**Kick-off: micro servo for the hobby range**

Our customer is a consumer hobby brand that has its products made under contract. It needs a micro digital servo in the 9 g class for model planes, boats and small robot arms. Expect 300,000 a year, sold mostly singly and as spares, so it must drop into models built for this class.

**Must fit**
- Panel cut-out 23.5 x 13 mm. Seen from above, only the mounting ears may be larger than it. Two 2 mm screws, 28 mm apart.
- At most 18 mm below the panel and 16 mm above it.
- Standard horns: 21-tooth spline, 4.9 mm across, 3.1 mm proud, with a 2 mm self-tapping horn screw. Horns are not supplied.
- Flat 250 mm lead in brown, red and yellow, with a three-way 2.54 mm servo plug.

**Must do**
- Run on 4.8 to 6 V from a receiver that gives 1 A.
- Stall torque 0.147 N·m and no-load speed 500°/s, both at 4.8 V.
- Hold 0.05 N·m continuously, which is 0.5 kg on a 10 mm horn.
- Survive a 0.245 N·m overload at the horn.
- Travel 90° for pulses of 1000 to 2000 µs, and 145° for 800 to 2200 µs. A lost signal or a hand on the horn must not turn it past what its position sensing can follow.
- Survive being held against a jammed control surface.

**Other needs**
- At most 10 g without the lead.
- Outdoor use in dry or damp air. It need not be waterproof.
- The range's look is a see-through blue case with the gears visible. The brand wants a flat area of at least 18 x 9 mm on both long sides for its label.
- Ex-works cost at full volume: US$1.80, lead included. Rivals sell on price, so treat this as firm.

Please come back with a layout, the make-or-buy split and an honest check against each of these points.

**Design reasoning**

**What the numbers ask for**

The worst static case is the 0.245 N·m overload. On a 10 mm horn that is 24.5 N of side load. The tightest limits are the 13 mm width and the cost.

**1. A cheap motor, geared down 245:1**

A brushed iron-rotor motor, 10 mm across, 8 mm over its flats and 12 mm long, suits the price. A coreless or brushless one would respond faster but cost more. With its bridge it has 6.8 Ω and gives 1.6 mN·m/A.

- Speed at 4.8 V, drawing 0.2 A: (4.8 − 0.2 × 6.8) / 0.0016 = 2,150 rad/s, or 20,500 rpm. Divided by 245 that is 500°/s.
- Stall at 4.8 V: 0.71 A × 1.6 × 245 × 0.53 = 147 mN·m. The 0.53 allows for brushes and four gear stages, and is an estimate.
- Stall at 6 V: 0.88 A and 0.183 N·m, inside both the supply limit and the overload.

**2. Four stages folded onto two axles**

Three stages would need 6.3:1 each. At the last one, a 7-tooth pinion of module 0.4 would drive 44 teeth, a wheel 17.6 mm across, which is too wide. Four stages in a row also fail, because their centre distances alone add up to 23.5 mm.

So the gears alternate between two axles 6.02 mm apart, with the motor 5.44 mm beyond:

| Stage | Teeth | Module | Wheel face |
|---|---|---|---|
| Motor to first gear | 9:45 | 0.2 | 0.7 mm |
| First to second | 9:39 | 0.25 | 1.2 mm |
| Second to third | 9:31 | 0.3 | 2.0 mm |
| Third to output | 7:23 | 0.4 | 5.2 mm |

Module and face grow with the torque. Flanks of 22.5°, rounded roots and pinions shifted outwards give stout teeth at these low counts.

**3. Plastic teeth, with the strong grade where the load is**

Metal gears would survive more. But the plastic set weighs about 0.9 g, and in brass it would weigh about 5.6 g, which breaks the mass limit. The second, third and output gears are 30% glass-filled nylon, PA6-GF30. The first gear and motor pinion have the finest teeth and carry the least, so they are plain PA6, which fills such teeth more readily.

At the overload the last mesh carries 245 N·mm / 4.6 mm = 53 N tangentially. With one tooth taking it all, I estimate that a 4.2 mm face would see 82 MPa nominal at the root, and about 115 MPa with the notch effect. Damp filled nylon bears about 110 MPa, so the face is 5.2 mm wide, which brings the estimate down to 115 × 4.2 / 5.2 = 93 MPa.

**4. The position sensor's shaft is also an axle**

A 9 mm potentiometer sits directly under the output. A magnet and sensor chip would wear less but cost more. A potentiometer geared off to one side would add backlash to the reading.

Its 1.2 mm hardened stainless shaft passes up through a pedestal on the gear deck. The second gear turns loosely on it, and the output gear is pressed onto its end. A flat clocks the wiper to the output, and two crush ribs keep the joint free of play. The rotor floats 0.25 mm each way, more than the output's 0.15 mm of end play, so the wiper carries no thrust.

The first and third gears run on a fixed 1.2 x 13 mm pin held at both ends. I estimate about 600 MPa of bending in it at the overload, so it is hardened too.

**5. Plain bearings with play for damp nylon**

Ball bearings lose on cost. The output's 4.9 mm journal runs in a 4.98 mm bore in the case, and the loose gears have 0.04 mm on their axles. Each gear stack has 0.15 mm of end play, because nylon swells in damp air. These figures need lapped core pins and bands tighter than general moulding.

A pull on the horn meets a collar under the roof. A push goes through the second gear to the pedestal.

**6. Hard stops inside the sensor's range**

A lug on the output gear meets two stops under the roof, 180° apart in travel. That leaves 17.5° beyond the commanded range at each end. The potentiometer's track covers 220°, so it can always be read.

**7. A three-part clear case**

A case split lengthwise would cut every bearing in half. Splitting it across the axles keeps each bore whole and lets every part leave its mould in a straight pull, with no slides. Polycarbonate gives the clear blue and takes screws and knocks better than acrylic.

The width follows from the motor: 10 mm, 0.27 mm of play and draft at the pocket's mouth and two walls of about 0.97 mm make 12.2 mm.

- **Top case:** gear cover, output bearing and ears. It ends at the ears' underside, so they can be hollowed from below.
- **Middle case:** the gear deck, with motor and potentiometer pockets underneath. Its plain sides take the labels.
- **Bottom cover:** encloses the board and the lead's exit.

Four 1.0 x 20 mm screws pass through the cover and the middle case and bite 4.6 mm into the top case. Beside the motor's pocket, the two nearest screw holes leave only 0.47 mm of wall, a spot to watch in moulding.

**8. One board, soldered from below**

A 0.6 mm FR4 board lies against the motor's end. The motor's two tags and the potentiometer's three long legs pass straight through it, so neither needs wires. The lead's three cores are soldered to lands underneath. A tongue on the middle case leaves them a 1.0 mm gap in the cover's notch; their insulation is 1.2 mm, so it is pinched and takes a tug.

Four MOSFETs form the motor bridge, each with its own controller pin and a resistor that holds it off while the controller resets. The firmware is to cut the drive to about 45% after 3 s against a block.

**Making**

- Case parts: injection moulded PC, 0.5° draft on the main walls.
- Gears: injection moulded. Each compound gear has both sets of teeth and its bore in one insert, which keeps them concentric. Except on the motor pinion, the gates sit in dimples or a step, so their stubs touch nothing.
- Board: etched, assembled by reflow and programmed.
- Labels: die-cut PET film.
- Bought: motor, potentiometer, gear pin, screws, lead with plug.

**Assembly**

1. Push the gear pin into the middle case.
2. Press the pinion onto the motor. Push the motor in from below, dotted tag towards the yellow core's side; reversed, the control loop would run away.
3. Snap in the potentiometer.
4. Fit the first, second and third gears.
5. Hold the potentiometer's slotted rotor on a bladed anvil and press on the output gear until it meets the second. Grease the teeth and bearings.
6. Lower the top case.
7. Fit the board with its lead, solder five joints, then measure and store the centre.
8. Close the cover, drive the screws, test and label.

For service, the screws free the cover and the top case, and the pin stays in the deck. The output gear must come off before the second and third.

**Check against the brief**

- **Cut-out:** met by the body, which is 23.0 x 12.4 mm over the labels, in 23.5 x 13 mm. The lead leaves through the end wall and stands out beyond it, so it must be fed through first and the body tilted in; to be tested.
- **Height:** met, 16.2 mm of 18 below the panel and 15.1 mm of 16 above.
- **Ear screws, spline and lead:** met, with 2.6 mm holes 28 mm apart and 21 teeth, 4.9 mm across and 3.1 mm proud. The lead's 250 mm runs from its solder joints to the tip of the plug, so about 244 mm is outside the case.
- **Supply:** 0.88 A at a 6 V stall, plus a few milliamps for the logic, is within 1 A. A sudden reversal at full speed would briefly ask for (6 + 4.6) V / 6.8 Ω = 1.6 A, which is too much. So the firmware is first to brake the motor to a tenth of its speed by shorting it through the bridge; the reversal then asks for (6 + 0.46) V / 6.8 Ω = 0.95 A. At 0 °C the winding has 8% less resistance and this becomes 1.03 A, so the firmware must also cap the duty. This slows it slightly and is to be tested.
- **Stall torque and speed:** 0.147 N·m and 500°/s calculated, with no margin; to be tested.
- **Continuous 0.05 N·m:** a third of the 4.8 V stall; heating to be tested.
- **Overload 0.245 N·m:** missed at the first gear by the estimate, and to be tested. The last mesh sees 93 MPa against about 110 MPa. The second-to-third mesh carries 245 × 7/23 / 4.65 = 16 N on finer teeth, about 105 MPa by the same kind of estimate. That is too close, so it needs a wider face or a fuller root calculation, and must be tested too. The weak link is the first gear's pinion: 245 × 7/23 × 9/31 / 4.88 = 4.4 N gives about 58 MPa, and damp plain PA6 bears about 45 MPa. It needs a stronger unfilled plastic, such as acetal, or a wider mesh. A harder knock will strip it.
- **Travel:** 90° and 145° by design, with stops inside the sensor's track; calibration to be tested. At the overload the lug bears on a stop with 245 / 4.1 = 60 N over 1.25 x 0.65 mm, or 73 MPa. Polycarbonate yields at about 62 MPa, so the contact must be enlarged.
- **Jammed surface:** to be tested. It relies on firmware, and there is no fuse. If the control fails in a 6 V stall, 5.3 W goes on heating the plastic case, so a watchdog timer is to reset the controller when the program hangs, which switches the bridge off. Against a shorted transistor, only cutting the supply helps. That hazard stays open: the board needs a thermal cut-out in its supply.
- **Mass:** met by calculation, about 9 g of 10 without the lead; to be weighed.
- **Damp air:** play is provided; to be tested.
- **Look and label:** met, clear blue with 20.4 x 10.4 mm labels.
- **US$1.80:** not costed; quotes must be added up before release. The brushed motor, potentiometer, plain bearings, moulded gears and slide-free moulds serve it.

The price of loose bearings is lost motion: about 2.6° at the output with all play taken up, by estimate. A heavy flywheel on the horn may hunt through it, so that goes on the sample test list.

The servo isn't released for sale until the gears and stops are put right, the thermal cut-out is added, and the braking and the watchdog are programmed and tested.

design.py (build123d, millimetres) builds the pieces and their assembly, and ends with product, the parts list, where each made piece names the folder of its shop programs. Its other words: bodies: what moves as one, the first standing still; joins: how the copies of a body hold; joints: a tree, each at 0 in the pose drawn; couples: gears, screws, belts and cables; cables: drawn only; order: each copy with the way it comes from, and how far; show: about six seconds of the product at work; yearly: how many are made in a year; spec: the ratings, loads, sizes and flows of such a product; drives: what moves each axis; tools: tool points with their payload; tolerances: datums, sizes and fits that matter, by piece. Part 1 of 2:

FILE: design.py
"""9 g micro digital servo: a brushed motor, four spur stages, a potentiometer and a control board in a clear blue case."""
from math import acos, cos, pi, radians, sin, sqrt, tan

from build123d import *


# Case
WALL = 1.05
DRAFT = 0.5
CORNER_R, EDGE_R, INSIDE_R, FLOOR_R = 0.6, 0.3, 0.4, 0.3
COVER_L, COVER_W, COVER_H = 23.0, 12.2, 5.4
MIDDLE_L, MIDDLE_W, MIDDLE_H = 23.0, 12.2, 10.8
TOP_L, TOP_W, TOP_H = 22.9, 12.2, 6.7
TOWER_R = TOP_W / 2 - 0.02  # all but flush with the side walls
WAIST_R, TOWER_H = 1.0, 12.0
LOBE_R = 3.25
TAB_BLEND_R, TOWER_BLEND_R = 0.3, 0.2
PANEL_X, PANEL_L, PANEL_W, PANEL_R, PANEL_DEPTH = 7.25, 6.1, 9.3, 0.6, 0.1
DECK_T = WALL
DECK_Z = COVER_H + MIDDLE_H
SEAT_Z = DECK_Z - DECK_T
PLAY = 0.1  # on the diameter of pegs and pockets
RUNNING_PLAY = 0.04  # on the diameter, where a moulded bore runs on a ground 1.2 mm axle
JOURNAL_PLAY = 0.08  # on the diameter of the output's bearing, where both sides are moulded and the nylon swells
END_PLAY = 0.15  # over each stack of gears, with room for the nylon to swell
THRUST_BAND = 0.05  # each way, on the heights that set the end play
LEAD_IN = 0.15
BORE_BAND, BEARING_BAND, JOURNAL_BAND = [-0.02, 0.045], [-0.025, 0.05], [-0.05, 0.025]  # of lapped, gear-grade moulds

# Mounting tabs: the 9 g servo pattern, two holes 28 apart for 2 mm screws
TAB_SPAN, TAB_T, TAB_EDGE_R = 32.5, 2.4, 0.2
TAB_PITCH, TAB_HOLE_D, TAB_SLOT_W = 28.0, 2.6, 1.2
TAB_RIB_W = 3.0
MARK_D, MARK_H = 2.1, 0.05
TAB_MARK_X, TAB_MARK_Y = 13.4, 3.55
ROOF_MARK_X, ROOF_MARK_Y = 8.1, 2.6
LOBE_MARK_D, LOBE_MARK_Y, TOWER_MARK_D, TOWER_MARK_Y = 1.6, 3.9, 1.1, 4.05

# Case screws and pegs
SCREW_X, SCREW_Y = 10.1, 4.75
SCREW_D, SCREW_L, SCREW_PITCH, HEAD_D, HEAD_H = 1.0, 20.0, 0.35, 1.9, 0.6
SCREW_HOLE_D, PILOT_D, PILOT_DEPTH = 1.1, 0.85, 5.3
SCREW_WAIST_Z = MIDDLE_H / 2
TOP_BOSS_R, COVER_BOSS_R = 1.1, 1.15
STEP_X, STEP_Y, STEP_H = 8.5, 3.5, 0.8
PEG_D, PEG_H = 1.05, 0.8
PEG_Y = TOP_W / 2 - WALL - (PEG_D + PLAY) / 2

# Gear train: (pinion teeth, wheel teeth, module) from the motor to the output, 245:1 in all.
# The contact ratio is 1.15 to 1.26 on these centres, and still 1 with the play of every bearing taken up.
STAGES = [(9, 45, 0.2), (9, 39, 0.25), (9, 31, 0.3), (7, 23, 0.4)]
PRESSURE_ANGLE = 22.5  # a steep flank, for stout roots
SHIFTS = [0.4, 0.45, 0.6, 0.3]  # each pinion is shifted out and its wheel in
ADDENDA = [(0.95, 1.0), (0.9, 1.05), (0.82, 1.1), (0.96, 0.91)]  # of pinion and wheel at each stage, in modules
ROOT_CLEARANCE, ROOT_ROUND, THINNING = 0.15, 0.54, 0.025  # in modules
CENTRE_PLAYS = [0.04, 0.02, 0.02, 0.02]  # most at the first stage, whose plain nylon swells most
CENTRES = [m * (z1 + z2) / 2 + play for (z1, z2, m), play in zip(STAGES, CENTRE_PLAYS)]
OUTPUT_X = -5.35
PIN_X = OUTPUT_X + CENTRES[3]
MOTOR_X = PIN_X + CENTRES[0]
FIRST_FACE, SECOND_FACE, THIRD_FACE, OUTPUT_FACE = 0.7, 1.2, 2.0, 5.2
PAD_D, PAD_H, WHEEL_GAP, SHOULDER_H = 2.8, 0.15, 0.2, 0.1
FIRST_Z = DECK_Z + PAD_H
SECOND_Z = FIRST_Z + FIRST_FACE + WHEEL_GAP
THIRD_Z = SECOND_Z + SECOND_FACE + WHEEL_GAP
OUTPUT_Z = THIRD_Z + THIRD_FACE + WHEEL_GAP
COLLAR_Z = OUTPUT_Z + OUTPUT_FACE + SHOULDER_H + END_PLAY
FIRST_H, SECOND_H, THIRD_H = THIRD_Z - FIRST_Z, OUTPUT_Z - SECOND_Z, COLLAR_Z - END_PLAY - THIRD_Z
WEB_RECESS = (2.3, 3.4, 0.8)  # inner radius, outer radius and depth in the third gear
FIRST_GATE_R, SECOND_GATE_R, THIRD_GATE_R, GATES = 2.6, 3.3, 2.85, 3  # rings of pin gates under the wheels
GATE_SEAT_D, GATE_SINK, FIRST_GATE_SINK = 1.4, 0.4, 0.35  # dimples that keep the gates' stubs off what lies below
PIN_D, PIN_L, PIN_DEPTH, PIN_BOSS_D = 1.2, 13.0, 1.8, 2.6
PIN_Z = DECK_Z - PIN_DEPTH
PIN_SLIP, PIN_HEADROOM = 0.03, 0.2  # in the upper socket, so that the top case lifts off and leaves the pin standing
PEDESTAL_D, THRUST_D, TIP_ROOM = 4.4, 2.1, 0.15
KNURL_TEETH, KNURL_RISE, KNURL_DEPTH, KNURL_BITE = 12, 0.03, 0.11, 0.05  # straight knurl on the motor's shaft, on the radius

# Output gear: 21-tooth micro servo spline, with a hole for a 2 mm self-tapping horn screw
SHAFT_TOP_Z = 31.3
SPLINE_TEETH, SPLINE_D, SPLINE_ROOT_D, SPLINE_ROOT_LAND, SPLINE_CHAMFER = 21, 4.9, 4.5, 0.1, 0.25
NOSE_D, NOSE_H = 4.1, 0.2
HORN_HOLE_D, HORN_HOLE_DEPTH = 1.6, 5.5
COLLAR_D, SHOULDER_D = 6.8, 6.2
HUB_D, HUB_DEPTH, OUTPUT_RECESS_D, OUTPUT_RECESS_DEPTH = 3.6, 3.1, 5.8, 2.2
HUB_SEAT_X = 1.0  # beyond this, the hub's end is stepped back for its gate
RIB_W, RIB_H, RIB_Y = 0.15, 0.08, 0.28  # two crush ribs on the flat of the D-hole
LUG_R0, LUG_R1, LUG_ANGLE, LUG_H = 3.5, 4.75, 22, 0.9
TRAVEL, STOP_TRAVEL, STOP_ANGLE = 145, 180, 25  # commanded, and between the hard stops
PULSE_RANGE = (800, 2200)  # microseconds, for the whole travel
STICK_RANGE, STICK_TRAVEL = (1000, 2000), 90  # the pulses of a radio's stick, and the degrees between them

# Motor: M10 size, 10 round and 8 over the flats
MOTOR_D, MOTOR_FLATS, MOTOR_L, CAN_T, CAP_H = 10.0, 8.0, 12.0, 0.4, 1.4
MOTOR_NOSE_D, MOTOR_NOSE_H, MOTOR_TAIL_D, MOTOR_TAIL_H, BUSH_D = 3.6, 0.7, 3.4, 1.0, 2.8
MOTOR_SHAFT_D, MOTOR_SHAFT_L, BUSH_PLAY = 1.0, 2.7, 0.03
ARMATURE_D, ARMATURE_L, ARMATURE_Z, COMMUTATOR_D, AIR_GAP = 6.6, 5.6, -5.0, 1.6, 0.2
POLE_W, POLE_SHOE, POLE_HUB_D, COIL_T = 1.0, 0.5, 2.0, 0.7
TAG_Y, TAG_W, TAG_T, TAG_L = 3.25, 0.9, 0.15, 1.3
PLUS_MARK_D, PLUS_MARK_X, PLUS_MARK_DEPTH = 1.0, 1.6, 0.2  # the dot beside the plus tag
PINION_L = 1.6
PINION_BORE = MOTOR_SHAFT_D + 2 * (KNURL_RISE - KNURL_BITE)

# Potentiometer: 9 mm round, with two hooks, two locating pegs, three long legs, and a steel D-shaft that is the axle of the output stack
POT_R, POT_H, POT_ROOM_R, POT_TRACK = 4.5, 2.8, 4.85, 220  # the last is the track's angle
AXLE_D, AXLE_GRIP, FLAT_L, OVER_FLAT, HUB_PRESS = 1.2, 2.8, 1.6, 1.0, 0.02
HUB_BORE = AXLE_D - HUB_PRESS
ROTOR_D, WIPER_D, WIPER_T, ROTOR_SLOT = 3.6, 5.6, 0.8, 0.6
ROTOR_FLOAT, ROTOR_PLAY = 0.25, 0.2  # each way along the axis, and on the diameter: more than the output has, so the wiper bears no load
HOOK_W, HOOK_Y, HOOK_T, HOOK_GAP, BARB, BARB_H = 2.4, 4.55, 0.5, 0.45, 0.35, 0.7
POT_PEG_D, POT_PEG_H, POT_PEG_R, POT_PEG_ANGLE, POT_PEG_PRESS = 1.0, 0.9, 3.7, 140, 0.06
POT_TAG_X, POT_TAG_PITCH, POT_TAG_W, POT_TAG_T, POT_TAG_ROOT = 3.2, 2.0, 1.0, 0.25, 1.0
POT_PIN_W, POT_PIN_L, POT_PIN_OUT = 0.5, 2.0, 0.7  # the end of a leg, and how far it stands out under the board

# Control board
BOARD_X0, BOARD_X1, BOARD_W, BOARD_T, BOARD_CHAMFER = -9.7, 10.2, 9.4, 0.6, 2.0
BOARD_Z = SEAT_Z - MOTOR_L - BOARD_T
LEDGE_PLAY = 0.15  # under the board, so that the cover always closes
LEAD_PAD_X, LEAD_PAD_PITCH, LEAD_PAD_L, LEAD_PAD_W = -5.6, 1.7, 2.0, 1.1  # lands on the underside
POT_HOLE_D, TAG_HOLE_D, TAIL_HOLE_D = 0.8, 1.1, 3.6

# Lead: three 28 AWG cores, 250 long, with a JR servo plug of 2.54 pitch for 0.64 square pins
WIRE_D, WIRE_PITCH, LEAD_L = 1.2, 1.27, 250
TONGUE_W = 4.6
LEAD_GAP = WIRE_D - 0.2  # the tongue pinches the insulation
LEAD_Z = WALL + LEAD_GAP / 2
BEND_X, BEND_R, BEND_ANGLE, STRAIGHT_L = -14.0, 22.0, 26, 35.3
COIL_R, COIL_TURNS, COIL_RISE, COIL_TAIL = 9.7, 2.75, 1.3, 7.5
PLUG_L, PLUG_W, PLUG_T, PLUG_KEY, PLUG_PITCH = 14.0, 7.9, 2.7, 0.6, 2.54
SOCKET_L, SOCKET_W, SOCKET_PIN, PLUG_FRONT = 10.0, 1.5, 0.64, 0.8

LABEL_L, LABEL_H, LABEL_T, LABEL_R = 20.4, 10.4, 0.1, 0.5

SLOPE = tan(radians(DRAFT))
FOOT = (Align.CENTER, Align.CENTER, Align.MIN)
HANG = (Align.CENTER, Align.CENTER, Align.MAX)
POT_PEGS = [(POT_PEG_R * cos(radians(POT_PEG_ANGLE)), side * POT_PEG_R * sin(radians(POT_PEG_ANGLE))) for side in (-1, 1)]


def corners(x, y):
    return [(i * x, j * y) for i in (-1, 1) for j in (-1, 1)]


def peg_x(boss_r):
    """A peg stands in the nook between a side wall and a screw boss."""
    return SCREW_X - sqrt((boss_r + (PEG_D + PLAY) / 2) ** 2 - (SCREW_Y - PEG_Y) ** 2)


def tip_radii(stage):
    """Of the pinion and of the wheel."""
    (pinion, wheel, module), (pinion_addendum, wheel_addendum) = STAGES[stage], ADDENDA[stage]
    return module * (pinion / 2 + SHIFTS[stage] + pinion_addendum), module * (wheel / 2 - SHIFTS[stage] + wheel_addendum)


def gear_outline(stage, teeth, shift, tip, first_tooth):
    """Involute spur teeth with fully rounded roots; first_tooth is the angle of one tooth's middle."""
    alpha, module = radians(PRESSURE_ANGLE), STAGES[stage][2]
    base, root = module * teeth / 2 * cos(alpha), tip - module * (sum(ADDENDA[stage]) + ROOT_CLEARANCE)
    at_base = (pi / 2 + 2 * shift * tan(alpha) - THINNING) / teeth + tan(alpha) - alpha
    start = max(base, root + module * ROOT_ROUND)
    radii = [start + (tip - start) * f for f in (0, 0.12, 0.35, 0.65, 1)]
    flank = [(r, at_base - tan(acos(base / r)) + acos(base / r)) for r in radii]
    edges = []
    for k in range(teeth):
        def at(r, angle):
            angle += radians(first_tooth) + 2 * pi * k / teeth
            return Vector(r * cos(angle), r * sin(angle))
        foot, pitch = flank[0][1], 2 * pi / teeth
        edges += [Edge.make_spline([at(r, side * a) for r, a in flank]) for side in (-1, 1)]
        edges.append(Edge.make_three_point_arc(at(tip, -flank[-1][1]), at(tip, 0), at(tip, flank[-1][1])))
        edges.append(Edge.make_three_point_arc(at(start, foot), at(root, pitch / 2), at(start, pitch - foot)))
    return Face(Wire(edges))


def pinion_outline(stage, facing):
    """A tooth points at the wheel that it drives, which lies at the angle facing."""
    return gear_outline(stage, STAGES[stage][0], SHIFTS[stage], tip_radii(stage)[0], facing)


def wheel_outline(stage, facing):
    """A gap points at the pinion that drives it."""
    teeth = STAGES[stage][1]
    return gear_outline(stage, teeth, -SHIFTS[stage], tip_radii(stage)[1], facing + 180 / teeth)


def motor_outline(grow=0.0):
    with BuildSketch(mode=Mode.PRIVATE) as outline:
        Circle(MOTOR_D / 2 + grow)
        Rectangle(MOTOR_FLATS + 2 * grow, 2 * MOTOR_D, mode=Mode.INTERSECT)
    return outline.sketch


def tower_outline(wall, waist):
    with BuildSketch(mode=Mode.PRIVATE) as outline:
        with Locations((OUTPUT_X, 0)):
            Circle(TOWER_R - wall)
        with Locations((PIN_X, 0)):
            Circle(LOBE_R - wall)
        fillet([v for v in outline.vertices() if abs(v.Y) > 1], waist)
    return outline.sketch


def room_outline(length, width, boss_r, relief_r=0.0):
    """The inside of a case piece, with a screw boss in each corner."""
    with BuildSketch(mode=Mode.PRIVATE) as outline:
        Rectangle(length - 2 * WALL, width - 2 * WALL)
        with Locations(*corners(SCREW_X, SCREW_Y)):
            Circle(boss_r, mode=Mode.SUBTRACT)
        if relief_r:
            with Locations((OUTPUT_X, 0)):
                Circle(relief_r)
        fillet(outline.vertices(), INSIDE_R)
    return outline.sketch


def sector(r0, r1, middle, angle):
    with BuildSketch(mode=Mode.PRIVATE) as outline:
        with BuildLine():
            inner = CenterArc((0, 0), r0, middle - angle / 2, angle)
            outer = CenterArc((0, 0), r1, middle - angle / 2, angle)
            Line(inner @ 0, outer @ 0)
            Line(inner @ 1, outer @ 1)
        make_face()
    return outline.sketch


def knurl_outline(d):
    crest, pitch = d / 2 + KNURL_RISE, 2 * pi / KNURL_TEETH
    with BuildSketch(mode=Mode.PRIVATE) as outline:
        Polygon(*[(r * cos(a), r * sin(a)) for k in range(KNURL_TEETH) for r, a in ((crest, k * pitch), (crest - KNURL_DEPTH, (k + 0.5) * pitch))], align=None)
    return outline.sketch


def flatted_outline(d, over_flat):
    """A round with one flat, which looks toward the stop lug."""
    with BuildSketch(mode=Mode.PRIVATE) as outline:
        Circle(d / 2)
        with Locations((d / 2 - over_flat, 0)):
            Rectangle(d, d, align=(Align.MAX, Align.CENTER), mode=Mode.SUBTRACT)
    return outline.sketch


def socket(d, depth, lead_in):
    """An eight-sided hole up from z = 0. Its flats centre a round pin, and give where the moulding comes out small."""
    with BuildPart(mode=Mode.PRIVATE) as hole:
        with BuildSketch():
            RegularPolygon(d / 2, 8, major_radius=False, rotation=180 / 8)
        extrude(amount=depth)
        Cone(d / 2 + lead_in, d / 2 - lead_in, 2 * lead_in, align=FOOT)
    return hole.part


def gate_seats(radius, depth):
    """The dimples of a ring of gates, up from z = 0."""
    with BuildPart(mode=Mode.PRIVATE) as seats:
        with PolarLocations(radius, GATES):
            Cone(GATE_SEAT_D / 2, GATE_SEAT_D / 2 - depth / 2, depth, align=FOOT)
    return seats.part


def drafted(sketch, height, end_radius=0.0):
    """The sketch drawn up (or down) by height, narrowing by the mould's draft, with its far edges rounded."""
    way, solids = Vector(0, 0, height), []
    for face in sketch.faces():
        prism = Solid.extrude(face, way)
        prism = prism.draft([f for f in prism.faces() if abs(f.normal_at().Z) < 0.5], Plane(face.center(), z_dir=way), DRAFT)
        far_end = prism.faces().sort_by(Axis((0, 0, 0), way))[-1]
        solids.append(prism.fillet(end_radius, far_end.edges()) if end_radius else prism)
    return solids


def blend(sketch, z, radius, length, width):
    """The fillet at the foot of a drafted wall that rises from a flat of that length and width at height z."""
    with BuildPart(mode=Mode.PRIVATE) as foot:
        add(drafted(sketch, z + 2 * radius))
        Box(2 * length, 2 * width, z, align=FOOT)
        fillet(foot.faces().filter_by(Plane.XY).sort_by(Axis.Z)[1].inner_wires()[0].edges(), radius)
        Box(length, width, z + 2 * radius, align=FOOT, mode=Mode.INTERSECT)
        split(bisect_by=Plane.XY.offset(z - radius))
    return foot.part


def rims(part, z, d):
    """The round edges of that diameter at that height."""
    return [e for e in part.edges().filter_by(GeomType.CIRCLE) if abs(e.arc_center.Z - z) < 1e-4 and abs(2 * e.radius - d) < 0.02]


def make_top_case():
    """Gear cover with tower, lobe and mounting tabs; z = 0 is its seam."""
    roof, tower_roof, collar = TOP_H - WALL, TOWER_H - WALL, COLLAR_Z - DECK_Z
    with BuildPart() as case:
        with BuildSketch(mode=Mode.PRIVATE) as plan:
            RectangleRounded(TOP_L, TOP_W, CORNER_R)
        add(drafted(plan.sketch, TOP_H, EDGE_R))
        add(drafted(tower_outline(0, WAIST_R), TOWER_H, EDGE_R))
        # Tabs, each with a hole that a slot opens to the tip
        with BuildSketch(mode=Mode.PRIVATE) as tabs:
            RectangleRounded(TAB_SPAN, TOP_W, CORNER_R)
            with GridLocations(TAB_PITCH, 1, 2, 1):
                Circle(TAB_HOLE_D / 2, mode=Mode.SUBTRACT)
            with GridLocations(TAB_SPAN, 1, 2, 1):
                Rectangle(TAB_SPAN - TAB_PITCH, TAB_SLOT_W, mode=Mode.SUBTRACT)
            fillet([v for v in tabs.vertices() if TAB_SLOT_W / 4 < abs(v.Y) < TAB_SLOT_W], EDGE_R)
        add(drafted(tabs.sketch, TAB_T, TAB_EDGE_R))
        # Blends at the roots of the tabs and round the foot of the tower
        add(blend(plan.sketch, TAB_T, TAB_BLEND_R, TAB_PITCH - TAB_HOLE_D - PLAY, TOP_W - 2 * (TAB_EDGE_R + PLAY)))
        add(blend(tower_outline(0, WAIST_R), TOP_H, TOWER_BLEND_R, TOP_L - 2 * (EDGE_R + PLAY), TOP_W - 2 * (EDGE_R + PLAY)))
        # Sunk panel in the roof over the motor
        with BuildSketch(Plane.XY.offset(TOP_H)):
            with Locations((PANEL_X, 0)):
                RectangleRounded(PANEL_L, PANEL_W, PANEL_R)
        extrude(amount=-PANEL_DEPTH, mode=Mode.SUBTRACT)
        # Gear room, eased round the second wheel
        add(drafted(room_outline(TOP_L, TOP_W, TOP_BOSS_R, tip_radii(1)[1] + TIP_ROOM), roof, FLOOR_R), mode=Mode.SUBTRACT)
        add(drafted(tower_outline(WALL, WAIST_R), tower_roof, FLOOR_R), mode=Mode.SUBTRACT)
        # Thrust collar, the two hard stops and the boss over the gear pin
        with BuildSketch(Plane.XY.offset(collar)):
            with Locations((OUTPUT_X, 0)):
                Circle(COLLAR_D / 2)
                for side in (-1, 1):
                    add(sector(COLLAR_D / 2 - 0.2, TOWER_R - WALL / 2, 180 + side * (STOP_TRAVEL + LUG_ANGLE + STOP_ANGLE) / 2, STOP_ANGLE))
            with Locations((PIN_X, 0)):
                Circle(PIN_BOSS_D / 2)
        extrude(amount=tower_roof - collar)
        # Output bearing and the blind socket of the gear pin
        with Locations((OUTPUT_X, 0, collar)):
            Cylinder((SPLINE_D + JOURNAL_PLAY) / 2, TOWER_H - collar, align=FOOT, mode=Mode.SUBTRACT)
        chamfer(rims(case, collar, SPLINE_D + JOURNAL_PLAY), LEAD_IN)
        with Locations((PIN_X, 0, collar)):
            add(socket(PIN_D + PIN_SLIP, PIN_Z + PIN_L + PIN_HEADROOM - COLLAR_Z, LEAD_IN), mode=Mode.SUBTRACT)
        # Pilot holes of the case screws
        with Locations(*corners(SCREW_X, SCREW_Y)):
            Cylinder(PILOT_D / 2, PILOT_DEPTH, align=FOOT, mode=Mode.SUBTRACT)
        chamfer(rims(case, 0, PILOT_D), LEAD_IN)
        # Two pockets under each tab
        with BuildSketch(mode=Mode.PRIVATE) as pockets:
            Rectangle(TAB_SPAN - 2 * WALL, TOP_W - 2 * WALL)
            Rectangle(TOP_L + 2 * PLAY, TOP_W, mode=Mode.SUBTRACT)
            Rectangle(TAB_SPAN, TAB_RIB_W, mode=Mode.SUBTRACT)
            with GridLocations(TAB_PITCH, 1, 2, 1):
                Circle(TAB_HOLE_D / 2 + WALL, mode=Mode.SUBTRACT)
            fillet(pockets.vertices(), INSIDE_R)
        add(drafted(pockets.sketch, TAB_T - WALL, FLOOR_R), mode=Mode.SUBTRACT)
        # Ejector pads under the tabs and the roof; those under the tower's roof are sunk, since the stop lug passes there
        with Locations(*[(x, y, TAB_T - WALL) for x, y in corners(TAB_MARK_X, TAB_MARK_Y)], *[(ROOF_MARK_X, side * ROOF_MARK_Y, roof) for side in (-1, 1)]):
            Cylinder(MARK_D / 2, MARK_H, align=HANG)
        with Locations(*[(PIN_X, side * LOBE_MARK_Y, roof) for side in (-1, 1)]):
            Cylinder(LOBE_MARK_D / 2, MARK_H, align=HANG)
        with Locations(*[(OUTPUT_X, side * TOWER_MARK_Y, tower_roof) for side in (-1, 1)]):
            Cylinder(TOWER_MARK_D / 2, MARK_H, align=FOOT, mode=Mode.SUBTRACT)
    return case.part


def make_middle_case():
    """Gear deck over the pockets of the motor and the potentiometer; z = 0 is its lower rim."""
    depth = MIDDLE_H - DECK_T
    motor_grow = PLAY / 2 + depth * SLOPE
    partition = MOTOR_X - MOTOR_FLATS / 2 - motor_grow - WALL
    pin_floor = MIDDLE_H - PIN_DEPTH
    axle_top = SECOND_Z - COVER_H
    with BuildPart() as case:
        with BuildSketch(mode=Mode.PRIVATE) as plan:
            RectangleRounded(MIDDLE_L, MIDDLE_W, CORNER_R)
        add(drafted(plan.sketch, MIDDLE_H))
        # Pockets
        with BuildSketch(mode=Mode.PRIVATE) as pockets:
            with Locations((MOTOR_X, 0)):
                add(motor_outline(motor_grow))
            with Locations((OUTPUT_X, 0)):
                Circle(POT_ROOM_R)
            with Locations((partition, 0)):
                Rectangle(partition - OUTPUT_X + HOOK_W, MIDDLE_W - 2 * WALL, align=(Align.MAX, Align.CENTER))
            fillet([v for v in pockets.vertices() if v.X < PIN_X + 1 and abs(v.Y) > 1], INSIDE_R)
        add(drafted(pockets.sketch, depth), mode=Mode.SUBTRACT)
        # Boss and thrust pad of the gear pin
        with BuildSketch(Plane.XY.offset(depth), mode=Mode.PRIVATE) as plan:
            with Locations((PIN_X, 0)):
                Circle(PIN_BOSS_D / 2)
        add(drafted(plan.sketch, pin_floor - WALL - depth))
        with Locations((PIN_X, 0, MIDDLE_H)):
            Cylinder(PAD_D / 2, PAD_H, align=FOOT)
        # Sockets that grip the potentiometer's pegs, so that it can't turn
        with Locations(*[(OUTPUT_X + x, y, depth) for x, y in POT_PEGS]):
            add(socket(POT_PEG_D - POT_PEG_PRESS, DECK_T, LEAD_IN), mode=Mode.SUBTRACT)
        # Lower bearing and thrust face of the output stack, on a pedestal that clears the first wheel
        with BuildSketch(Plane.XY.offset(MIDDLE_H), mode=Mode.PRIVATE) as plan:
            with Locations((OUTPUT_X, 0)):
                Circle(PEDESTAL_D / 2)
            with Locations((PIN_X, 0)):
                Circle(tip_radii(0)[1] + TIP_ROOM, mode=Mode.SUBTRACT)
            fillet([v for v in plan.vertices() if abs(v.Y) > 1], INSIDE_R)
        extrude(plan.sketch, axle_top - MIDDLE_H)
        # Holes on the three axes
        with Locations((OUTPUT_X, 0, depth)):
            Cylinder((AXLE_D + RUNNING_PLAY) / 2, axle_top - depth, align=FOOT, mode=Mode.SUBTRACT)
        chamfer(rims(case, depth, AXLE_D + RUNNING_PLAY), LEAD_IN)
        with Locations(Location((PIN_X, 0, MIDDLE_H + PAD_H), (180, 0, 0))):
            add(socket(PIN_D, PIN_DEPTH + PAD_H, LEAD_IN), mode=Mode.SUBTRACT)
        with Locations((MOTOR_X, 0, depth)):
            add(socket(MOTOR_NOSE_D, DECK_T, LEAD_IN), mode=Mode.SUBTRACT)
        # Windows for the potentiometer's hooks
        with Locations(*[(OUTPUT_X, side * (HOOK_Y - (HOOK_T + HOOK_GAP) / 2), depth) for side in (-1, 1)]):
            Box(HOOK_W + 2 * PLAY, HOOK_T + HOOK_GAP + PLAY, DECK_T, align=FOOT, mode=Mode.SUBTRACT)
        # Screw holes, drafted from both ends
        with Locations(*[(x, y, SCREW_WAIST_Z) for x, y in corners(SCREW_X, SCREW_Y)]):
            waist, upper = SCREW_HOLE_D / 2, MIDDLE_H - SCREW_WAIST_Z
            Cone(waist, waist + upper * SLOPE, upper, align=FOOT, mode=Mode.SUBTRACT)
            Cone(waist + SCREW_WAIST_Z * SLOPE, waist, SCREW_WAIST_Z, align=HANG, mode=Mode.SUBTRACT)
        # Pegs that locate the top case and the cover
        with Locations(*[(x, y, MIDDLE_H) for x, y in corners(peg_x(TOP_BOSS_R), PEG_Y)]):
            Cylinder(PEG_D / 2, PEG_H, align=FOOT)
        with Locations(*[(x, side * PEG_Y) for x in (-peg_x(COVER_BOSS_R), partition + WALL) for side in (-1, 1)]):
            Cylinder(PEG_D / 2, PEG_H, align=HANG)
        chamfer(rims(case, MIDDLE_H + PEG_H, PEG_D) + rims(case, -PEG_H, PEG_D), LEAD_IN)
        # Tongue that closes the cover's notch and pinches the lead
        with BuildSketch(mode=Mode.PRIVATE) as plan:
            with Locations((-(MIDDLE_L - WALL) / 2, 0)):
                Rectangle(WALL, TONGUE_W)
        add(drafted(plan.sketch, WALL + LEAD_GAP - COVER_H))
    return case.part


def make_bottom_cover():
    """Tray with a step for each screw head and a notch for the lead; z = 0 is its underside."""
    seam = Plane.XY.offset(COVER_H)
    with BuildPart() as cover:
        with BuildSketch(seam, mode=Mode.PRIVATE) as plan:
            RectangleRounded(COVER_L, COVER_W, CORNER_R)
        add(drafted(plan.sketch, -COVER_H, TAB_EDGE_R))
        with BuildSketch(mode=Mode.PRIVATE) as plan:
            with Locations(*corners(STEP_X + COVER_W / 4, STEP_Y + COVER_W / 4)):
                RectangleRounded(COVER_W / 2, COVER_W / 2, 2 * CORNER_R)
        add(drafted(plan.sketch, STEP_H), mode=Mode.SUBTRACT)
        with BuildSketch(seam, mode=Mode.PRIVATE) as plan:
            add(room_outline(COVER_L, COVER_W, COVER_BOSS_R))
        add(drafted(plan.sketch, WALL - COVER_H, FLOOR_R), mode=Mode.SUBTRACT)
        # Ledges over the steps, which keep the board and the motor in place
        with BuildSketch(Plane.XY.offset(WALL), mode=Mode.PRIVATE) as plan:
            with Locations(*corners(STEP_X - WALL + COVER_W / 4, STEP_Y - WALL + COVER_W / 4)):
                RectangleRounded(COVER_W / 2, COVER_W / 2, 2 * CORNER_R)
            Rectangle(COVER_L - WALL, COVER_W - WALL, mode=Mode.INTERSECT)
        add(drafted(plan.sketch, BOARD_Z - LEDGE_PLAY - WALL))
        with BuildSketch(seam, mode=Mode.PRIVATE) as plan:
            with Locations((-COVER_L / 2, 0)):
                Rectangle(4 * WALL, TONGUE_W + 2 * PLAY)
        add(drafted(plan.sketch, WALL - COVER_H), mode=Mode.SUBTRACT)
        with Locations(*corners(SCREW_X, SCREW_Y)):
            Cylinder(SCREW_HOLE_D / 2, COVER_H, align=FOOT, mode=Mode.SUBTRACT)
    return cover.part


def make_motor_pinion():
    with BuildPart() as pinion:
        extrude(pinion_outline(0, 180), PINION_L)
        Cylinder(PINION_BORE / 2, PINION_L, align=FOOT, mode=Mode.SUBTRACT)
    return pinion.part


def make_first_gear():
    """Driven by the motor; the lowest gear on the pin."""
    with BuildPart() as gear:
        extrude(wheel_outline(0, 0), FIRST_FACE)
        extrude(pinion_outline(1, 180), FIRST_H)
        Cylinder((PIN_D + RUNNING_PLAY) / 2, FIRST_H, align=FOOT, mode=Mode.SUBTRACT)
        chamfer(rims(gear, 0, PIN_D + RUNNING_PLAY), LEAD_IN)
        add(gate_seats(FIRST_GATE_R, FIRST_GATE_SINK), mode=Mode.SUBTRACT)
    return gear.part


def make_second_gear():
    """Turns loosely on the potentiometer's shaft. Its plain collar takes a push on the output down to the deck's pedestal."""
    with BuildPart() as gear:
        extrude(wheel_outline(1, 0), SECOND_FACE)
        extrude(pinion_outline(2, 0), SECOND_H - SHOULDER_H)
        Cylinder(THRUST_D / 2, SECOND_H, align=FOOT)
        Cylinder((AXLE_D + RUNNING_PLAY) / 2, SECOND_H, align=FOOT, mode=Mode.SUBTRACT)
        chamfer(rims(gear, 0, AXLE_D + RUNNING_PLAY), LEAD_IN)
        add(gate_seats(SECOND_GATE_R, GATE_SINK), mode=Mode.SUBTRACT)
    return gear.part


def make_third_gear():
    """The upper gear on the pin; its long pinion drives the output."""
    inner, outer, depth = WEB_RECESS
    with BuildPart() as gear:
        extrude(wheel_outline(2, 180), THIRD_FACE)
        extrude(pinion_outline(3, 180), THIRD_H)
        with BuildSketch(Plane.XY.offset(THIRD_FACE)):
            Circle(outer)
            Circle(inner, mode=Mode.SUBTRACT)
        extrude(amount=-depth, mode=Mode.SUBTRACT)
        fillet(rims(gear, THIRD_FACE - depth, 2 * inner) + rims(gear, THIRD_FACE - depth, 2 * outer), FLOOR_R)
        Cylinder((PIN_D + RUNNING_PLAY) / 2, THIRD_H, align=FOOT, mode=Mode.SUBTRACT)
        chamfer(rims(gear, 0, PIN_D + RUNNING_PLAY), LEAD_IN)
        add(gate_seats(THIRD_GATE_R, GATE_SINK), mode=Mode.SUBTRACT)
    return gear.part


def make_output_gear():
    """Wheel, journal, spline, stop lug and the hub that turns the potentiometer; z = 0 is the wheel's underside."""
    top, spline = SHAFT_TOP_Z - OUTPUT_Z, DECK_Z + TOWER_H - OUTPUT_Z
    shoulder = OUTPUT_FACE + SHOULDER_H
    with BuildPart() as gear:
        extrude(wheel_outline(3, 0), OUTPUT_FACE)
        Cylinder(OUTPUT_RECESS_D / 2, OUTPUT_RECESS_DEPTH, align=FOOT, mode=Mode.SUBTRACT)
        with BuildSketch(Plane.XZ):
            Polygon((0, 0), (HUB_D / 2, 0), (HUB_D / 2, OUTPUT_FACE), (SHOULDER_D / 2, OUTPUT_FACE), (SHOULDER_D / 2, shoulder),
                    (SPLINE_D / 2, shoulder), (SPLINE_D / 2, top - NOSE_H - SPLINE_CHAMFER), (SPLINE_D / 2 - SPLINE_CHAMFER, top - NOSE_H),
                    (NOSE_D / 2, top - NOSE_H), (NOSE_D / 2, top), (0, top), align=None)
        revolve(axis=Axis.Z)
        fillet(rims(gear, OUTPUT_RECESS_DEPTH, HUB_D) + rims(gear, OUTPUT_RECESS_DEPTH, OUTPUT_RECESS_D), FLOOR_R)
        # Spline grooves, 90 degree vees
        with BuildSketch(Plane.XY.offset(spline)):
            with PolarLocations(SPLINE_ROOT_D / 2, SPLINE_TEETH):
                land, deep = SPLINE_ROOT_LAND / 2, SPLINE_D / 2 - SPLINE_ROOT_D / 2 + PLAY
                Polygon((0, -land), (deep, -land - deep), (deep, land + deep), (0, land), align=None)
        extrude(amount=top - spline, mode=Mode.SUBTRACT)
        with Locations((0, 0, top)):
            Cylinder(HORN_HOLE_D / 2, HORN_HOLE_DEPTH, align=HANG, mode=Mode.SUBTRACT)
        # Stop lug, on the teeth that never come into mesh
        extrude(sector(LUG_R0, LUG_R1, 180, LUG_ANGLE), OUTPUT_FACE + LUG_H)
        # D-hole, which clocks the lug to the potentiometer's wiper; the shaft stops short of its floor
        Cylinder(HUB_BORE / 2, HUB_DEPTH - FLAT_L, align=FOOT, mode=Mode.SUBTRACT)
        extrude(flatted_outline(HUB_BORE, OVER_FLAT - HUB_PRESS), HUB_DEPTH, mode=Mode.SUBTRACT)
        chamfer(rims(gear, 0, HUB_BORE), LEAD_IN)
        # Crush ribs on the flat, with a lead-in, which grip the shaft where the hole comes out large
        flat_x, flat_z = HUB_BORE / 2 - (OVER_FLAT - HUB_PRESS), HUB_DEPTH - FLAT_L
        for side in (-1, 1):
            with BuildSketch(Plane.XZ.offset(side * RIB_Y)):
                Polygon((flat_x, flat_z + RIB_W), (flat_x + RIB_H, flat_z + 2 * RIB_W), (flat_x + RIB_H, HUB_DEPTH), (flat_x, HUB_DEPTH), align=None)
            extrude(amount=RIB_W / 2, both=True)
        # Seat of the gate, clear of the thrust face
        with BuildSketch():
            Circle((HUB_D + OUTPUT_RECESS_D) / 4)
            split(bisect_by=Plane.YZ.offset(HUB_SEAT_X))
        extrude(amount=GATE_SINK, mode=Mode.SUBTRACT)
    return gear.part


def make_label():
    with BuildPart() as label:
        with BuildSketch():
            RectangleRounded(LABEL_L, LABEL_H, LABEL_R)
        extrude(amount=LABEL_T)
    return label.part


BOARD_CORNERS = [(BOARD_X0, BOARD_W / 2 - BOARD_CHAMFER), (BOARD_X0 + BOARD_CHAMFER, BOARD_W / 2), (BOARD_X1 - BOARD_CHAMFER, BOARD_W / 2), (BOARD_X1, BOARD_W / 2 - BOARD_CHAMFER)]
BOARD_OUTLINE = [(x, -y) for x, y in BOARD_CORNERS] + BOARD_CORNERS[::-1]
LEAD_PADS = [(LEAD_PAD_X, k * LEAD_PAD_PITCH) for k in (-1, 0, 1)]
POT_PADS = [(OUTPUT_X + POT_TAG_X, k * POT_TAG_PITCH) for k in (-1, 0, 1)]
TAG_PADS = [(MOTOR_X, k * TAG_Y) for k in (-1, 1)]


def make_control_board():
    """Soldered straight onto the motor's tags and the potentiometer's legs, all from its open underside."""
    with BuildPart() as board:
        with BuildSketch():
            Polygon(*BOARD_OUTLINE, align=None)
            for places, d in ((POT_PADS, POT_HOLE_D), (TAG_PADS, TAG_HOLE_D), ([(MOTOR_X, 0)], TAIL_HOLE_D)):
                with Locations(*places):
                    Circle(d / 2, mode=Mode.SUBTRACT)
        extrude(amount=BOARD_T)
    return board.part


# Bought parts. The motor's parts have z = 0 at its front face, the potentiometer's at its top face.
CAN_L = MOTOR_L - CAP_H


def make_motor_can():
    with BuildPart() as can:
        extrude(motor_outline(), -CAN_L)
        fillet(can.faces().sort_by(Axis.Z)[-1].edges(), CAN_T)
        with BuildSketch(Plane.XY.offset(-CAN_T)):
            add(motor_outline(-CAN_T))
        extrude(amount=-CAN_L, mode=Mode.SUBTRACT)
        Cylinder(MOTOR_NOSE_D / 2, MOTOR_NOSE_H, align=FOOT)
        Hole(BUSH_D / 2)
    return can.part


def make_motor_bush():
    with BuildPart() as bush:
        with Locations((0, 0, -CAN_T)):
            Cylinder(BUSH_D / 2, CAN_T + MOTOR_NOSE_H, align=FOOT)
        Hole((MOTOR_SHAFT_D + BUSH_PLAY) / 2)
    return bush.part


def make_motor_magnet():
    with BuildPart() as magnet:
        with BuildSketch(Plane.XY.offset(ARMATURE_Z)):
            add(sector(ARMATURE_D / 2 + AIR_GAP, MOTOR_D / 2 - CAN_T, 90, 100))
        extrude(amount=ARMATURE_L / 2 + 0.7, both=True)
    return magnet.part


def make_motor_tag():
    """Solder tag with its brush, which lies against the commutator."""
    with BuildPart() as tag:
        with Locations((0, TAG_Y, -CAN_L)):
            Box(TAG_W, TAG_T, CAP_H + TAG_L, align=HANG)
        with BuildSketch(Plane.XY.offset(-CAN_L)):
            x, y0, y1 = COMMUTATOR_D / 2, TAG_Y - TAG_T / 2, TAG_Y + TAG_T / 2
            Polygon((-TAG_W / 2, y0), (x, y0), (x, -x), (x + TAG_T, -x), (x + TAG_T, y1), (-TAG_W / 2, y1), align=None)
        extrude(amount=TAG_W)
    return tag.part


def make_motor_end_cap():
    with BuildPart() as cap:
        with BuildSketch(Plane.XY.offset(-CAN_L)):
            add(motor_outline())
        extrude(amount=-CAP_H)
        with Locations((0, 0, -MOTOR_L)):
            Cylinder(MOTOR_TAIL_D / 2, MOTOR_TAIL_H, align=HANG)
        chamfer(cap.edges().sort_by(Axis.Z)[0], 2 * LEAD_IN)
        with Locations((0, 0, -CAN_L)):
            Cylinder((MOTOR_SHAFT_D + BUSH_PLAY) / 2, CAP_H, align=HANG, mode=Mode.SUBTRACT)
            with GridLocations(1, 2 * TAG_Y, 1, 2):
                Box(TAG_W, TAG_T, CAP_H, align=HANG, mode=Mode.SUBTRACT)
        with Locations((PLUS_MARK_X, TAG_Y, -MOTOR_L)):
            Cylinder(PLUS_MARK_D / 2, PLUS_MARK_DEPTH, align=FOOT, mode=Mode.SUBTRACT)
    return cap.part


def make_motor_rotor():
    """Knurled shaft with its three-pole armature, thrust sleeve and commutator."""
    with BuildPart() as rotor:
        with Locations((0, 0, -MOTOR_L)):
            Cylinder(MOTOR_SHAFT_D / 2, MOTOR_L + MOTOR_SHAFT_L - PINION_L, align=FOOT)
        with BuildSketch(Plane.XY.offset(MOTOR_SHAFT_L - PINION_L)):
            add(knurl_outline(MOTOR_SHAFT_D))
        extrude(amount=PINION_L - 2 * LEAD_IN)
        with Locations((0, 0, MOTOR_SHAFT_L)):
            Cone(MOTOR_SHAFT_D / 2 - KNURL_DEPTH, MOTOR_SHAFT_D / 2 - LEAD_IN, 2 * LEAD_IN, align=HANG)
        with Locations((0, 0, -CAN_T - PLAY)):
            Cylinder(COMMUTATOR_D / 2, CAN_L - CAN_T - 2 * PLAY, align=HANG)
        with BuildSketch(Plane.XY.offset(ARMATURE_Z)):
            Circle(POLE_HUB_D / 2)
            with PolarLocations(0, 3):
                Rectangle(ARMATURE_D / 2 - POLE_SHOE / 2, POLE_W, align=(Align.MIN, Align.CENTER))
                add(sector(ARMATURE_D / 2 - POLE_SHOE, ARMATURE_D / 2, 0, 100))
        extrude(amount=ARMATURE_L / 2, both=True)
    return rotor.part


def make_motor_winding():
    with BuildPart() as winding:
        with BuildSketch(Plane.YZ.offset(POLE_HUB_D / 2)):
            with Locations((0, ARMATURE_Z)):
                RectangleRounded(POLE_W + 2 * COIL_T, ARMATURE_L + 2 * COIL_T, COIL_T)
                Rectangle(POLE_W, ARMATURE_L, mode=Mode.SUBTRACT)
        extrude(amount=2 * COIL_T)
    return winding.part


def make_potentiometer():
    """Housing with two hooks that snap through the deck and two pegs that key it there."""
    arm_root, catch = -POT_H + WIPER_T, DECK_T + PLAY
    with BuildPart() as pot:
        Cylinder(POT_R, POT_H, align=HANG)
        chamfer(rims(pot, 0, 2 * POT_R), LEAD_IN)
        with GridLocations(1, 2 * HOOK_Y, 1, 2):
            Box(HOOK_W + 2 * HOOK_GAP, 2 * (HOOK_T + HOOK_GAP), -arm_root, align=HANG, mode=Mode.SUBTRACT)
        with BuildSketch(Plane.YZ):
            Polygon((HOOK_Y - HOOK_T, -POT_H), (HOOK_Y, -POT_H), (HOOK_Y, catch), (HOOK_Y + BARB, catch), (HOOK_Y + BARB, catch + PLAY),
                    (HOOK_Y - PLAY, catch + BARB_H), (HOOK_Y - HOOK_T, catch + BARB_H), align=None)
            mirror(about=Plane.YZ)
        extrude(amount=HOOK_W / 2, both=True)
        with Locations(*POT_PEGS):
            Cylinder(POT_PEG_D / 2, POT_PEG_H, align=FOOT)
        chamfer(rims(pot, POT_PEG_H, POT_PEG_D), LEAD_IN)
        Hole((ROTOR_D + ROTOR_PLAY) / 2)
        with Locations((0, 0, -POT_H / 2)):
            Cylinder((WIPER_D + ROTOR_PLAY) / 2, WIPER_T + 2 * ROTOR_FLOAT, mode=Mode.SUBTRACT)
        with Locations(*[(POT_TAG_X, k * POT_TAG_PITCH, -POT_H) for k in (-1, 0, 1)]):
            Box(POT_TAG_T, POT_TAG_W, POT_TAG_ROOT, align=FOOT, mode=Mode.SUBTRACT)
    return pot.part


def make_potentiometer_shaft():
    """Wiper carrier and D-shaft, at mid track and mid float. The slotted end lies flush with the housing, for the anvil."""
    top = OUTPUT_Z + AXLE_GRIP - SEAT_Z
    with BuildPart() as shaft:
        with Locations((0, 0, -POT_H)):
            Cylinder(ROTOR_D / 2, POT_H - ROTOR_FLOAT - PLAY, align=FOOT)
            Box(ROTOR_D, ROTOR_SLOT, ROTOR_SLOT, align=FOOT, mode=Mode.SUBTRACT)
        with Locations((0, 0, -POT_H / 2)):
            Cylinder(WIPER_D / 2, WIPER_T)
            Cylinder(AXLE_D / 2, POT_H / 2 + top - FLAT_L, align=FOOT)
        with BuildSketch(Plane.XY.offset(top)):
            add(flatted_outline(AXLE_D, OVER_FLAT))
        extrude(amount=-FLAT_L)
        chamfer(shaft.faces().sort_by(Axis.Z)[-1].edges(), LEAD_IN)
    return shaft.part


def make_potentiometer_tag():
    """A stiff leg that ends in a pointed pin through the board."""
    root, tip = POT_TAG_ROOT - POT_H, BOARD_Z - POT_PIN_OUT - SEAT_Z
    with BuildPart() as tag:
        with BuildSketch(Plane.YZ):
            Polygon((0, root), (0, tip), (POT_PIN_W / 4, tip), (POT_PIN_W / 2, tip + POT_PIN_W), (POT_PIN_W / 2, tip + POT_PIN_L),
                    (POT_TAG_W / 2, tip + POT_PIN_L + POT_TAG_W), (POT_TAG_W / 2, root), align=None)
            mirror(about=Plane.YZ)
        extrude(amount=POT_TAG_T / 2, both=True)
    return tag.part


def make_gear_pin():
    with BuildPart() as pin:
        Cylinder(PIN_D / 2, PIN_L, align=FOOT)
        chamfer(pin.edges().filter_by(GeomType.CIRCLE), PIN_D / 10)
    return pin.part


def make_case_screw():
    with BuildPart() as screw:
        Cylinder(HEAD_D / 2, HEAD_H, align=FOOT)
        fillet(screw.edges().sort_by(Axis.Z)[-1], HEAD_H / 2)
        Cylinder(SCREW_D / 2, SCREW_L, align=HANG)
        chamfer(screw.edges().sort_by(Axis.Z)[0], SCREW_PITCH / 2)
        # Cross recess
        with Locations(Location((0, 0, HEAD_H)), Location((0, 0, HEAD_H), (0, 0, 90))):
            Box(SCREW_D, SCREW_D / 4, 0.7 * HEAD_H, align=HANG, mode=Mode.SUBTRACT)
    return screw.part


def make_plug():
    """Keyed by two chamfers; the wires enter at x = 0 and the pins at the far end."""
    with BuildPart() as plug:
        Box(PLUG_L, PLUG_W, PLUG_T, align=(Align.MIN, Align.CENTER, Align.CENTER))
        chamfer(plug.edges().filter_by(Axis.X).group_by(Axis.Z)[0], PLUG_KEY)
        with GridLocations(1, PLUG_PITCH, 1, 3):
            Box(PLUG_L - PLUG_FRONT, SOCKET_W, SOCKET_W, align=(Align.MIN, Align.CENTER, Align.CENTER), mode=Mode.SUBTRACT)
            Box(PLUG_L, 1.5 * SOCKET_PIN, 1.5 * SOCKET_PIN, align=(Align.MIN, Align.CENTER, Align.CENTER), mode=Mode.SUBTRACT)
            with Locations((PLUG_L - 3 * SOCKET_W, 0, 0)):
                Box(2 * SOCKET_W, SOCKET_W, PLUG_T, align=FOOT, mode=Mode.SUBTRACT)
    return plug.part


def make_plug_socket():
    with BuildPart() as contact:
        Box(SOCKET_L, SOCKET_W, SOCKET_W, align=(Align.MAX, Align.CENTER, Align.CENTER))
        Box(SOCKET_L - 2 * SOCKET_W, SOCKET_PIN, SOCKET_PIN, align=(Align.MAX, Align.CENTER, Align.CENTER), mode=Mode.SUBTRACT)
    return contact.part


def lead_stations():
    """The lead's middle line from the case to the plug, as (place, heading): a bend, a straight, and the spare length in a coil."""
    def ahead(heading):
        return Vector(cos(radians(heading)), sin(radians(heading)))

    floor, heading = Vector(0, 0, WIRE_D / 2), 180 - BEND_ANGLE
    start = Vector(BEND_X, 0, LEAD_Z)
    bent = Vector(BEND_X, BEND_R) + ahead(heading + 90) * BEND_R + floor
    centre = bent + ahead(heading) * STRAIGHT_L + ahead(heading - 90) * COIL_R
    stations = [(start, 180), (bent, heading)]
    for k in range(round(4 * COIL_TURNS) + 1):
        stations.append((centre + ahead(heading + 90 - 90 * k) * COIL_R + Vector(0, 0, COIL_RISE * k / 4), heading - 90 * k))
    used = LEAD_PAD_X - BEND_X + BEND_R * radians(BEND_ANGLE) + STRAIGHT_L + 2 * pi * COIL_R * COIL_TURNS
    place, heading = stations[-1]
    stations.append((place + ahead(heading) * COIL_TAIL, heading))
    end = place + ahead(heading) * (LEAD_L - used - PLUG_L)
    return stations, Location((end.X, end.Y, PLUG_T / 2), (0, 0, heading))


LEAD_STATIONS, PLUG_PLACE = lead_stations()


def core_way(k):
    """One core (k = -1, 0 or 1), which lies flat on its land under the board, then runs below the tongue and along the lead into its socket."""
    y = k * WIRE_PITCH
    way = [["case", [x, k * LEAD_PAD_PITCH, BOARD_Z - WIRE_D / 2], [-1, 0, 0]] for x in (LEAD_PAD_X, LEAD_PAD_X - LEAD_PAD_L / 2)]
    way.append(["case", [WALL - MIDDLE_L / 2, y, LEAD_Z], [-1, 0, 0]])
    for place, heading in LEAD_STATIONS:
        c, s = cos(radians(heading)), sin(radians(heading))
        way.append(["case", [place.X + y * s, place.Y - y * c, place.Z], [c, s, 0]])
    for x in (-1, PLUG_L - PLUG_FRONT - SOCKET_L):
        way.append(["case", list((PLUG_PLACE * Pos(x, -k * PLUG_PITCH, 0)).position), way[-1][2]])
    return way

if __name__ == "__main__":
    label, screw, contact = make_label(), make_case_screw(), make_plug_socket()
    magnet, tag, winding, pot_tag = make_motor_magnet(), make_motor_tag(), make_motor_winding(), make_potentiometer_tag()
    motor_place, pot_place = Location((MOTOR_X, 0, SEAT_Z)), Location((OUTPUT_X, 0, SEAT_Z))
    label_place = Location((0, -MIDDLE_W / 2 + MIDDLE_H / 2 * SLOPE, COVER_H + MIDDLE_H / 2), (90 - DRAFT, 0, 0))
    assembly = Compound(children=[
        Location((0, 0, COVER_H)) * make_middle_case(),  # Middle case-1
        Location((0, 0, DECK_Z)) * make_top_case(),  # Top case-1
        Location((0, 0, 0)) * make_bottom_cover(),  # Bottom cover-1
        Location((OUTPUT_X, 0, OUTPUT_Z)) * make_output_gear(),  # Output gear-1
        Location((PIN_X, 0, THIRD_Z)) * make_third_gear(),  # Third gear-1
        Location((OUTPUT_X, 0, SECOND_Z)) * make_second_gear(),  # Second gear-1
        Location((PIN_X, 0, FIRST_Z)) * make_first_gear(),  # First gear-1
        Location((MOTOR_X, 0, SEAT_Z + MOTOR_SHAFT_L - PINION_L)) * make_motor_pinion(),  # Motor pinion-1
        Location((PIN_X, 0, PIN_Z)) * make_gear_pin(),  # Gear pin-1
        motor_place * make_motor_can(),  # Motor can-1
        motor_place * make_motor_bush(),  # Motor bush-1
        motor_place * make_motor_end_cap(),  # Motor end cap-1
        motor_place * make_motor_rotor(),  # Motor rotor-1
        *[motor_place * Rot(0, 0, a) * magnet for a in (0, 180)],  # Motor magnet
        *[motor_place * Rot(0, 0, a) * tag for a in (0, 180)],  # Motor tag
        *[motor_place * Rot(0, 0, a) * winding for a in (0, 120, 240)],  # Motor winding
        pot_place * make_potentiometer(),  # Potentiometer-1
        pot_place * make_potentiometer_shaft(),  # Potentiometer shaft-1
        *[pot_place * Pos(POT_TAG_X, k * POT_TAG_PITCH, 0) * pot_tag for k in (-1, 0, 1)],  # Potentiometer tag
        Location((0, 0, BOARD_Z)) * make_control_board(),  # Control board-1
        *[Location((x, y, STEP_H), (180, 0, 0)) * screw for x, y in corners(SCREW_X, SCREW_Y)],  # Case screw
        *[Rot(0, 0, a) * label_place * label for a in (0, 180)],  # Label
        PLUG_PLACE * make_plug(),  # Plug-1
        *[PLUG_PLACE * Pos(PLUG_L - PLUG_FRONT, k * PLUG_PITCH, 0) * contact for k in (-1, 0, 1)],  # Plug socket
    ])


def copies(name, count):
    return [f"{name}-{k + 1}" for k in range(count)]


def hinge(name, x):
    return {"name": name, "type": "hinge", "on": "case", "moves": name, "at": [x, 0, DECK_Z], "axis": [0, 0, 1]}


def held(x, z, d, band):
    """A round face on the axis through x, which the moulder holds closer than usual."""
    return {"at": [x, 0, z], "d": d, "size": band}


def thrust(x, z):
    """A thrust face through that point, whose height the moulder holds closer than usual."""
    return {"at": [x, 0, z], "place": THRUST_BAND}


def output_angle(pulse):
    """Short pulses turn the output anticlockwise, seen from the spline."""
    neutral = sum(PULSE_RANGE) / 2
    off, knee, end = abs(pulse - neutral), STICK_RANGE[1] - neutral, PULSE_RANGE[1] - neutral
    swing = STICK_TRAVEL * min(off, knee) / knee + (TRAVEL - STICK_TRAVEL) * max(off - knee, 0) / (end - knee)
    return swing / 2 if pulse <= neutral else -swing / 2


def mesh(stage, follows, drive, pinion, wheel):
    return {"follows": follows, "drive": drive, "ratio": -STAGES[stage][1] / STAGES[stage][0], "between": [pinion, wheel]}


MOTOR = "brushed DC motor M10, 10 x 8 x 12, knurled 1 mm shaft, 6 V 0.9 A stalled, 6.5 ohm, 1.6 mN m/A, clockwise from the shaft end with plus on the dotted tag"
POT = "servo potentiometer 9 mm, 5 kohm linear over 220 degrees, long board legs, floating 1.2 mm D-shaft of hardened stainless steel"
PLUG = "servo lead 3 x 28 AWG, 250 long, with JR plug 2.54, 3 A"
CLEAR_BLUE = "#1c30e0 clear plastic"
MOTOR_ROTOR = ["Motor rotor-1", *copies("Motor winding", 3)]
MOTOR_PARTS = ["Motor can-1", "Motor bush-1", "Motor end cap-1", *copies("Motor magnet", 2), *copies("Motor tag", 2), *MOTOR_ROTOR]
POT_PARTS = ["Potentiometer-1", "Potentiometer shaft-1", *copies("Potentiometer tag", 3)]
UP, DOWN = [0, 0, 1], [0, 0, -1]

product = {
    "name": "9 g micro digital servo",
    "yearly": 300000,
    "pieces": {
        "Top case": {"folder": "top_case", "material": "PC", "finish": CLEAR_BLUE},
        "Middle case": {"folder": "middle_case", "material": "PC", "finish": CLEAR_BLUE},
        "Bottom cover": {"folder": "bottom_cover", "material": "PC", "finish": CLEAR_BLUE},
        "Output gear": {"folder": "output_gear", "material": "PA6-GF30", "finish": "#2b2b2b plastic"},
        "Third gear": {"folder": "third_gear", "material": "PA6-GF30", "finish": "#2b2b2b plastic"},
        "Second gear": {"folder": "second_gear", "material": "PA6-GF30", "finish": "#2b2b2b plastic"},
        # The filled grade won't fill the two finest sets of teeth, which carry little and are of plain nylon
        "First gear": {"folder": "first_gear", "material": "PA6", "finish": "#2b2b2b plastic"},
        "Motor pinion": {"folder": "motor_pinion", "material": "PA6", "finish": "#e6e3da plastic"},
        "Control board": {"folder": "control_board", "material": "FR4", "finish": "green plastic"},
        "Label": {"folder": "label", "material": "PET", "finish": "#9277b8 plastic"},
        "Gear pin": {"bought": "ground pin 1.2 x 13, hardened stainless steel", "finish": "steel", "material": "stainless steel 420", "grams": 0.11},
        "Case screw": {"bought": "self-tapping pan head screw for plastics 1.0 x 20, cross recess", "finish": "nickel", "material": "steel", "grams": 0.13,
                       "threads": [{"male": True, "d": SCREW_D, "pitch": -SCREW_PITCH, "from": [0, 0, 6 - SCREW_L], "to": [0, 0, -SCREW_L]}]},
        "Motor can": {"bought": MOTOR, "finish": "nickel", "material": "steel", "grams": 1.1},
        "Motor bush": {"bought": MOTOR, "finish": "bronze", "material": "sintered bronze", "grams": 0.04},
        "Motor end cap": {"bought": MOTOR, "finish": "black plastic", "material": "PA6", "grams": 0.13},
        "Motor magnet": {"bought": MOTOR, "finish": "dark grey plastic", "material": "ferrite", "grams": 0.3},
        "Motor tag": {"bought": MOTOR, "finish": "tin", "material": "phosphor bronze", "grams": 0.01},
        "Motor rotor": {"bought": MOTOR, "finish": "steel", "material": "steel", "grams": 0.85},
        "Motor winding": {"bought": MOTOR, "finish": "copper", "material": "copper", "grams": 0.12},
        "Potentiometer": {"bought": POT, "finish": "black plastic", "material": "PA6", "grams": 0.3},
        "Potentiometer shaft": {"bought": POT, "finish": "steel", "material": "stainless steel 420", "grams": 0.22},
        "Potentiometer tag": {"bought": POT, "finish": "tin", "material": "brass C260", "grams": 0.02},
        "Plug": {"bought": PLUG, "finish": "black plastic", "material": "PA6", "grams": 0.22},
        "Plug socket": {"bought": PLUG, "finish": "tin", "material": "brass C260", "grams": 0.06},
    },
    "tolerances": {
        "Middle case": {"features": [held(OUTPUT_X, MIDDLE_H, AXLE_D + RUNNING_PLAY, BORE_BAND)]},
        "Top case": {"features": [held(OUTPUT_X, TOWER_H - WALL, SPLINE_D + JOURNAL_PLAY, BEARING_BAND),
                                  thrust(OUTPUT_X + SHOULDER_D / 2, COLLAR_Z - DECK_Z), thrust(PIN_X + THRUST_D / 2, COLLAR_Z - DECK_Z)]},
        "Output gear": {"features": [held(0, OUTPUT_FACE + WALL, SPLINE_D, JOURNAL_BAND), held(0, (HUB_DEPTH - FLAT_L) / 2, HUB_BORE, BORE_BAND),
                                     thrust((SPLINE_D + SHOULDER_D) / 4, OUTPUT_FACE + SHOULDER_H)]},
        "Third gear": {"features": [held(0, THIRD_H / 2, PIN_D + RUNNING_PLAY, BORE_BAND), thrust(-THRUST_D / 2, THIRD_H)]},
        "Second gear": {"features": [held(0, SECOND_H / 2, AXLE_D + RUNNING_PLAY, BORE_BAND), thrust((AXLE_D + THRUST_D) / 4, SECOND_H)]},
        "First gear": {"features": [held(0, FIRST_H / 2, PIN_D + RUNNING_PLAY, BORE_BAND), thrust(-THRUST_D / 2, FIRST_H)]},
    },
    "bodies": {
        "case": ["Middle case-1"],
        "output": ["Output gear-1", "Potentiometer shaft-1"],
        "third gear": ["Third gear-1"],
        "second gear": ["Second gear-1"],
        "first gear": ["First gear-1"],
        "motor": ["Motor pinion-1", *MOTOR_ROTOR],
    },
    "joins": [
        ["Motor pinion-1", "Motor rotor-1", "press"],
        ["Output gear-1", "Potentiometer shaft-1", "press"],
        ["Potentiometer-1", "Middle case-1", "snap"],
        *[[part, "Control board-1", "solder"] for part in copies("Motor tag", 2) + copies("Potentiometer tag", 3)],
        *[[part, "Middle case-1", "glue"] for part in copies("Label", 2)],
    ],
    "joints": [
        {**hinge("output", OUTPUT_X), "range": [-TRAVEL / 2, TRAVEL / 2]},  # the controller's; the lug meets its stops at 90 each way
        hinge("third gear", PIN_X),
        hinge("second gear", OUTPUT_X),
        hinge("first gear", PIN_X),
        hinge("motor", MOTOR_X),
    ],
    "couples": [
        mesh(3, "third gear", "output", "Third gear-1", "Output gear-1"),
        mesh(2, "second gear", "third gear", "Second gear-1", "Third gear-1"),
        mesh(1, "first gear", "second gear", "First gear-1", "Second gear-1"),
        mesh(0, "motor", "first gear", "Motor pinion-1", "First gear-1"),
    ],
    # Motor and bridge have 6.8 ohm. Stalled at 4.8 V: 0.71 A x 1.6 mN m/A x 245 x 0.53 (brushes and four stages) = 0.147 N m,
    # a third of it for good; at 6 V, 0.88 A and 0.183 N m, or 0.23 if the train passed 0.66.
    # Unloaded at 4.8 V, the greased train draws 0.2 A: (4.8 - 0.2 x 6.8) V / 1.6 mV s = 20500 rpm, / 245 = 500 degrees a second.
    "drives": [{"joint": "output", "by": ["Motor can-1", "Motor rotor-1"], "rated": 0.05, "peak": 0.147, "speed": 500, "brake": False}],
    # The payload is the lasting torque at a horn of 10 mm; no horn comes with the servo
    "tools": [{"on": "Output gear-1", "at": [OUTPUT_X, 0, SHAFT_TOP_Z], "payload_kg": 0.5}],
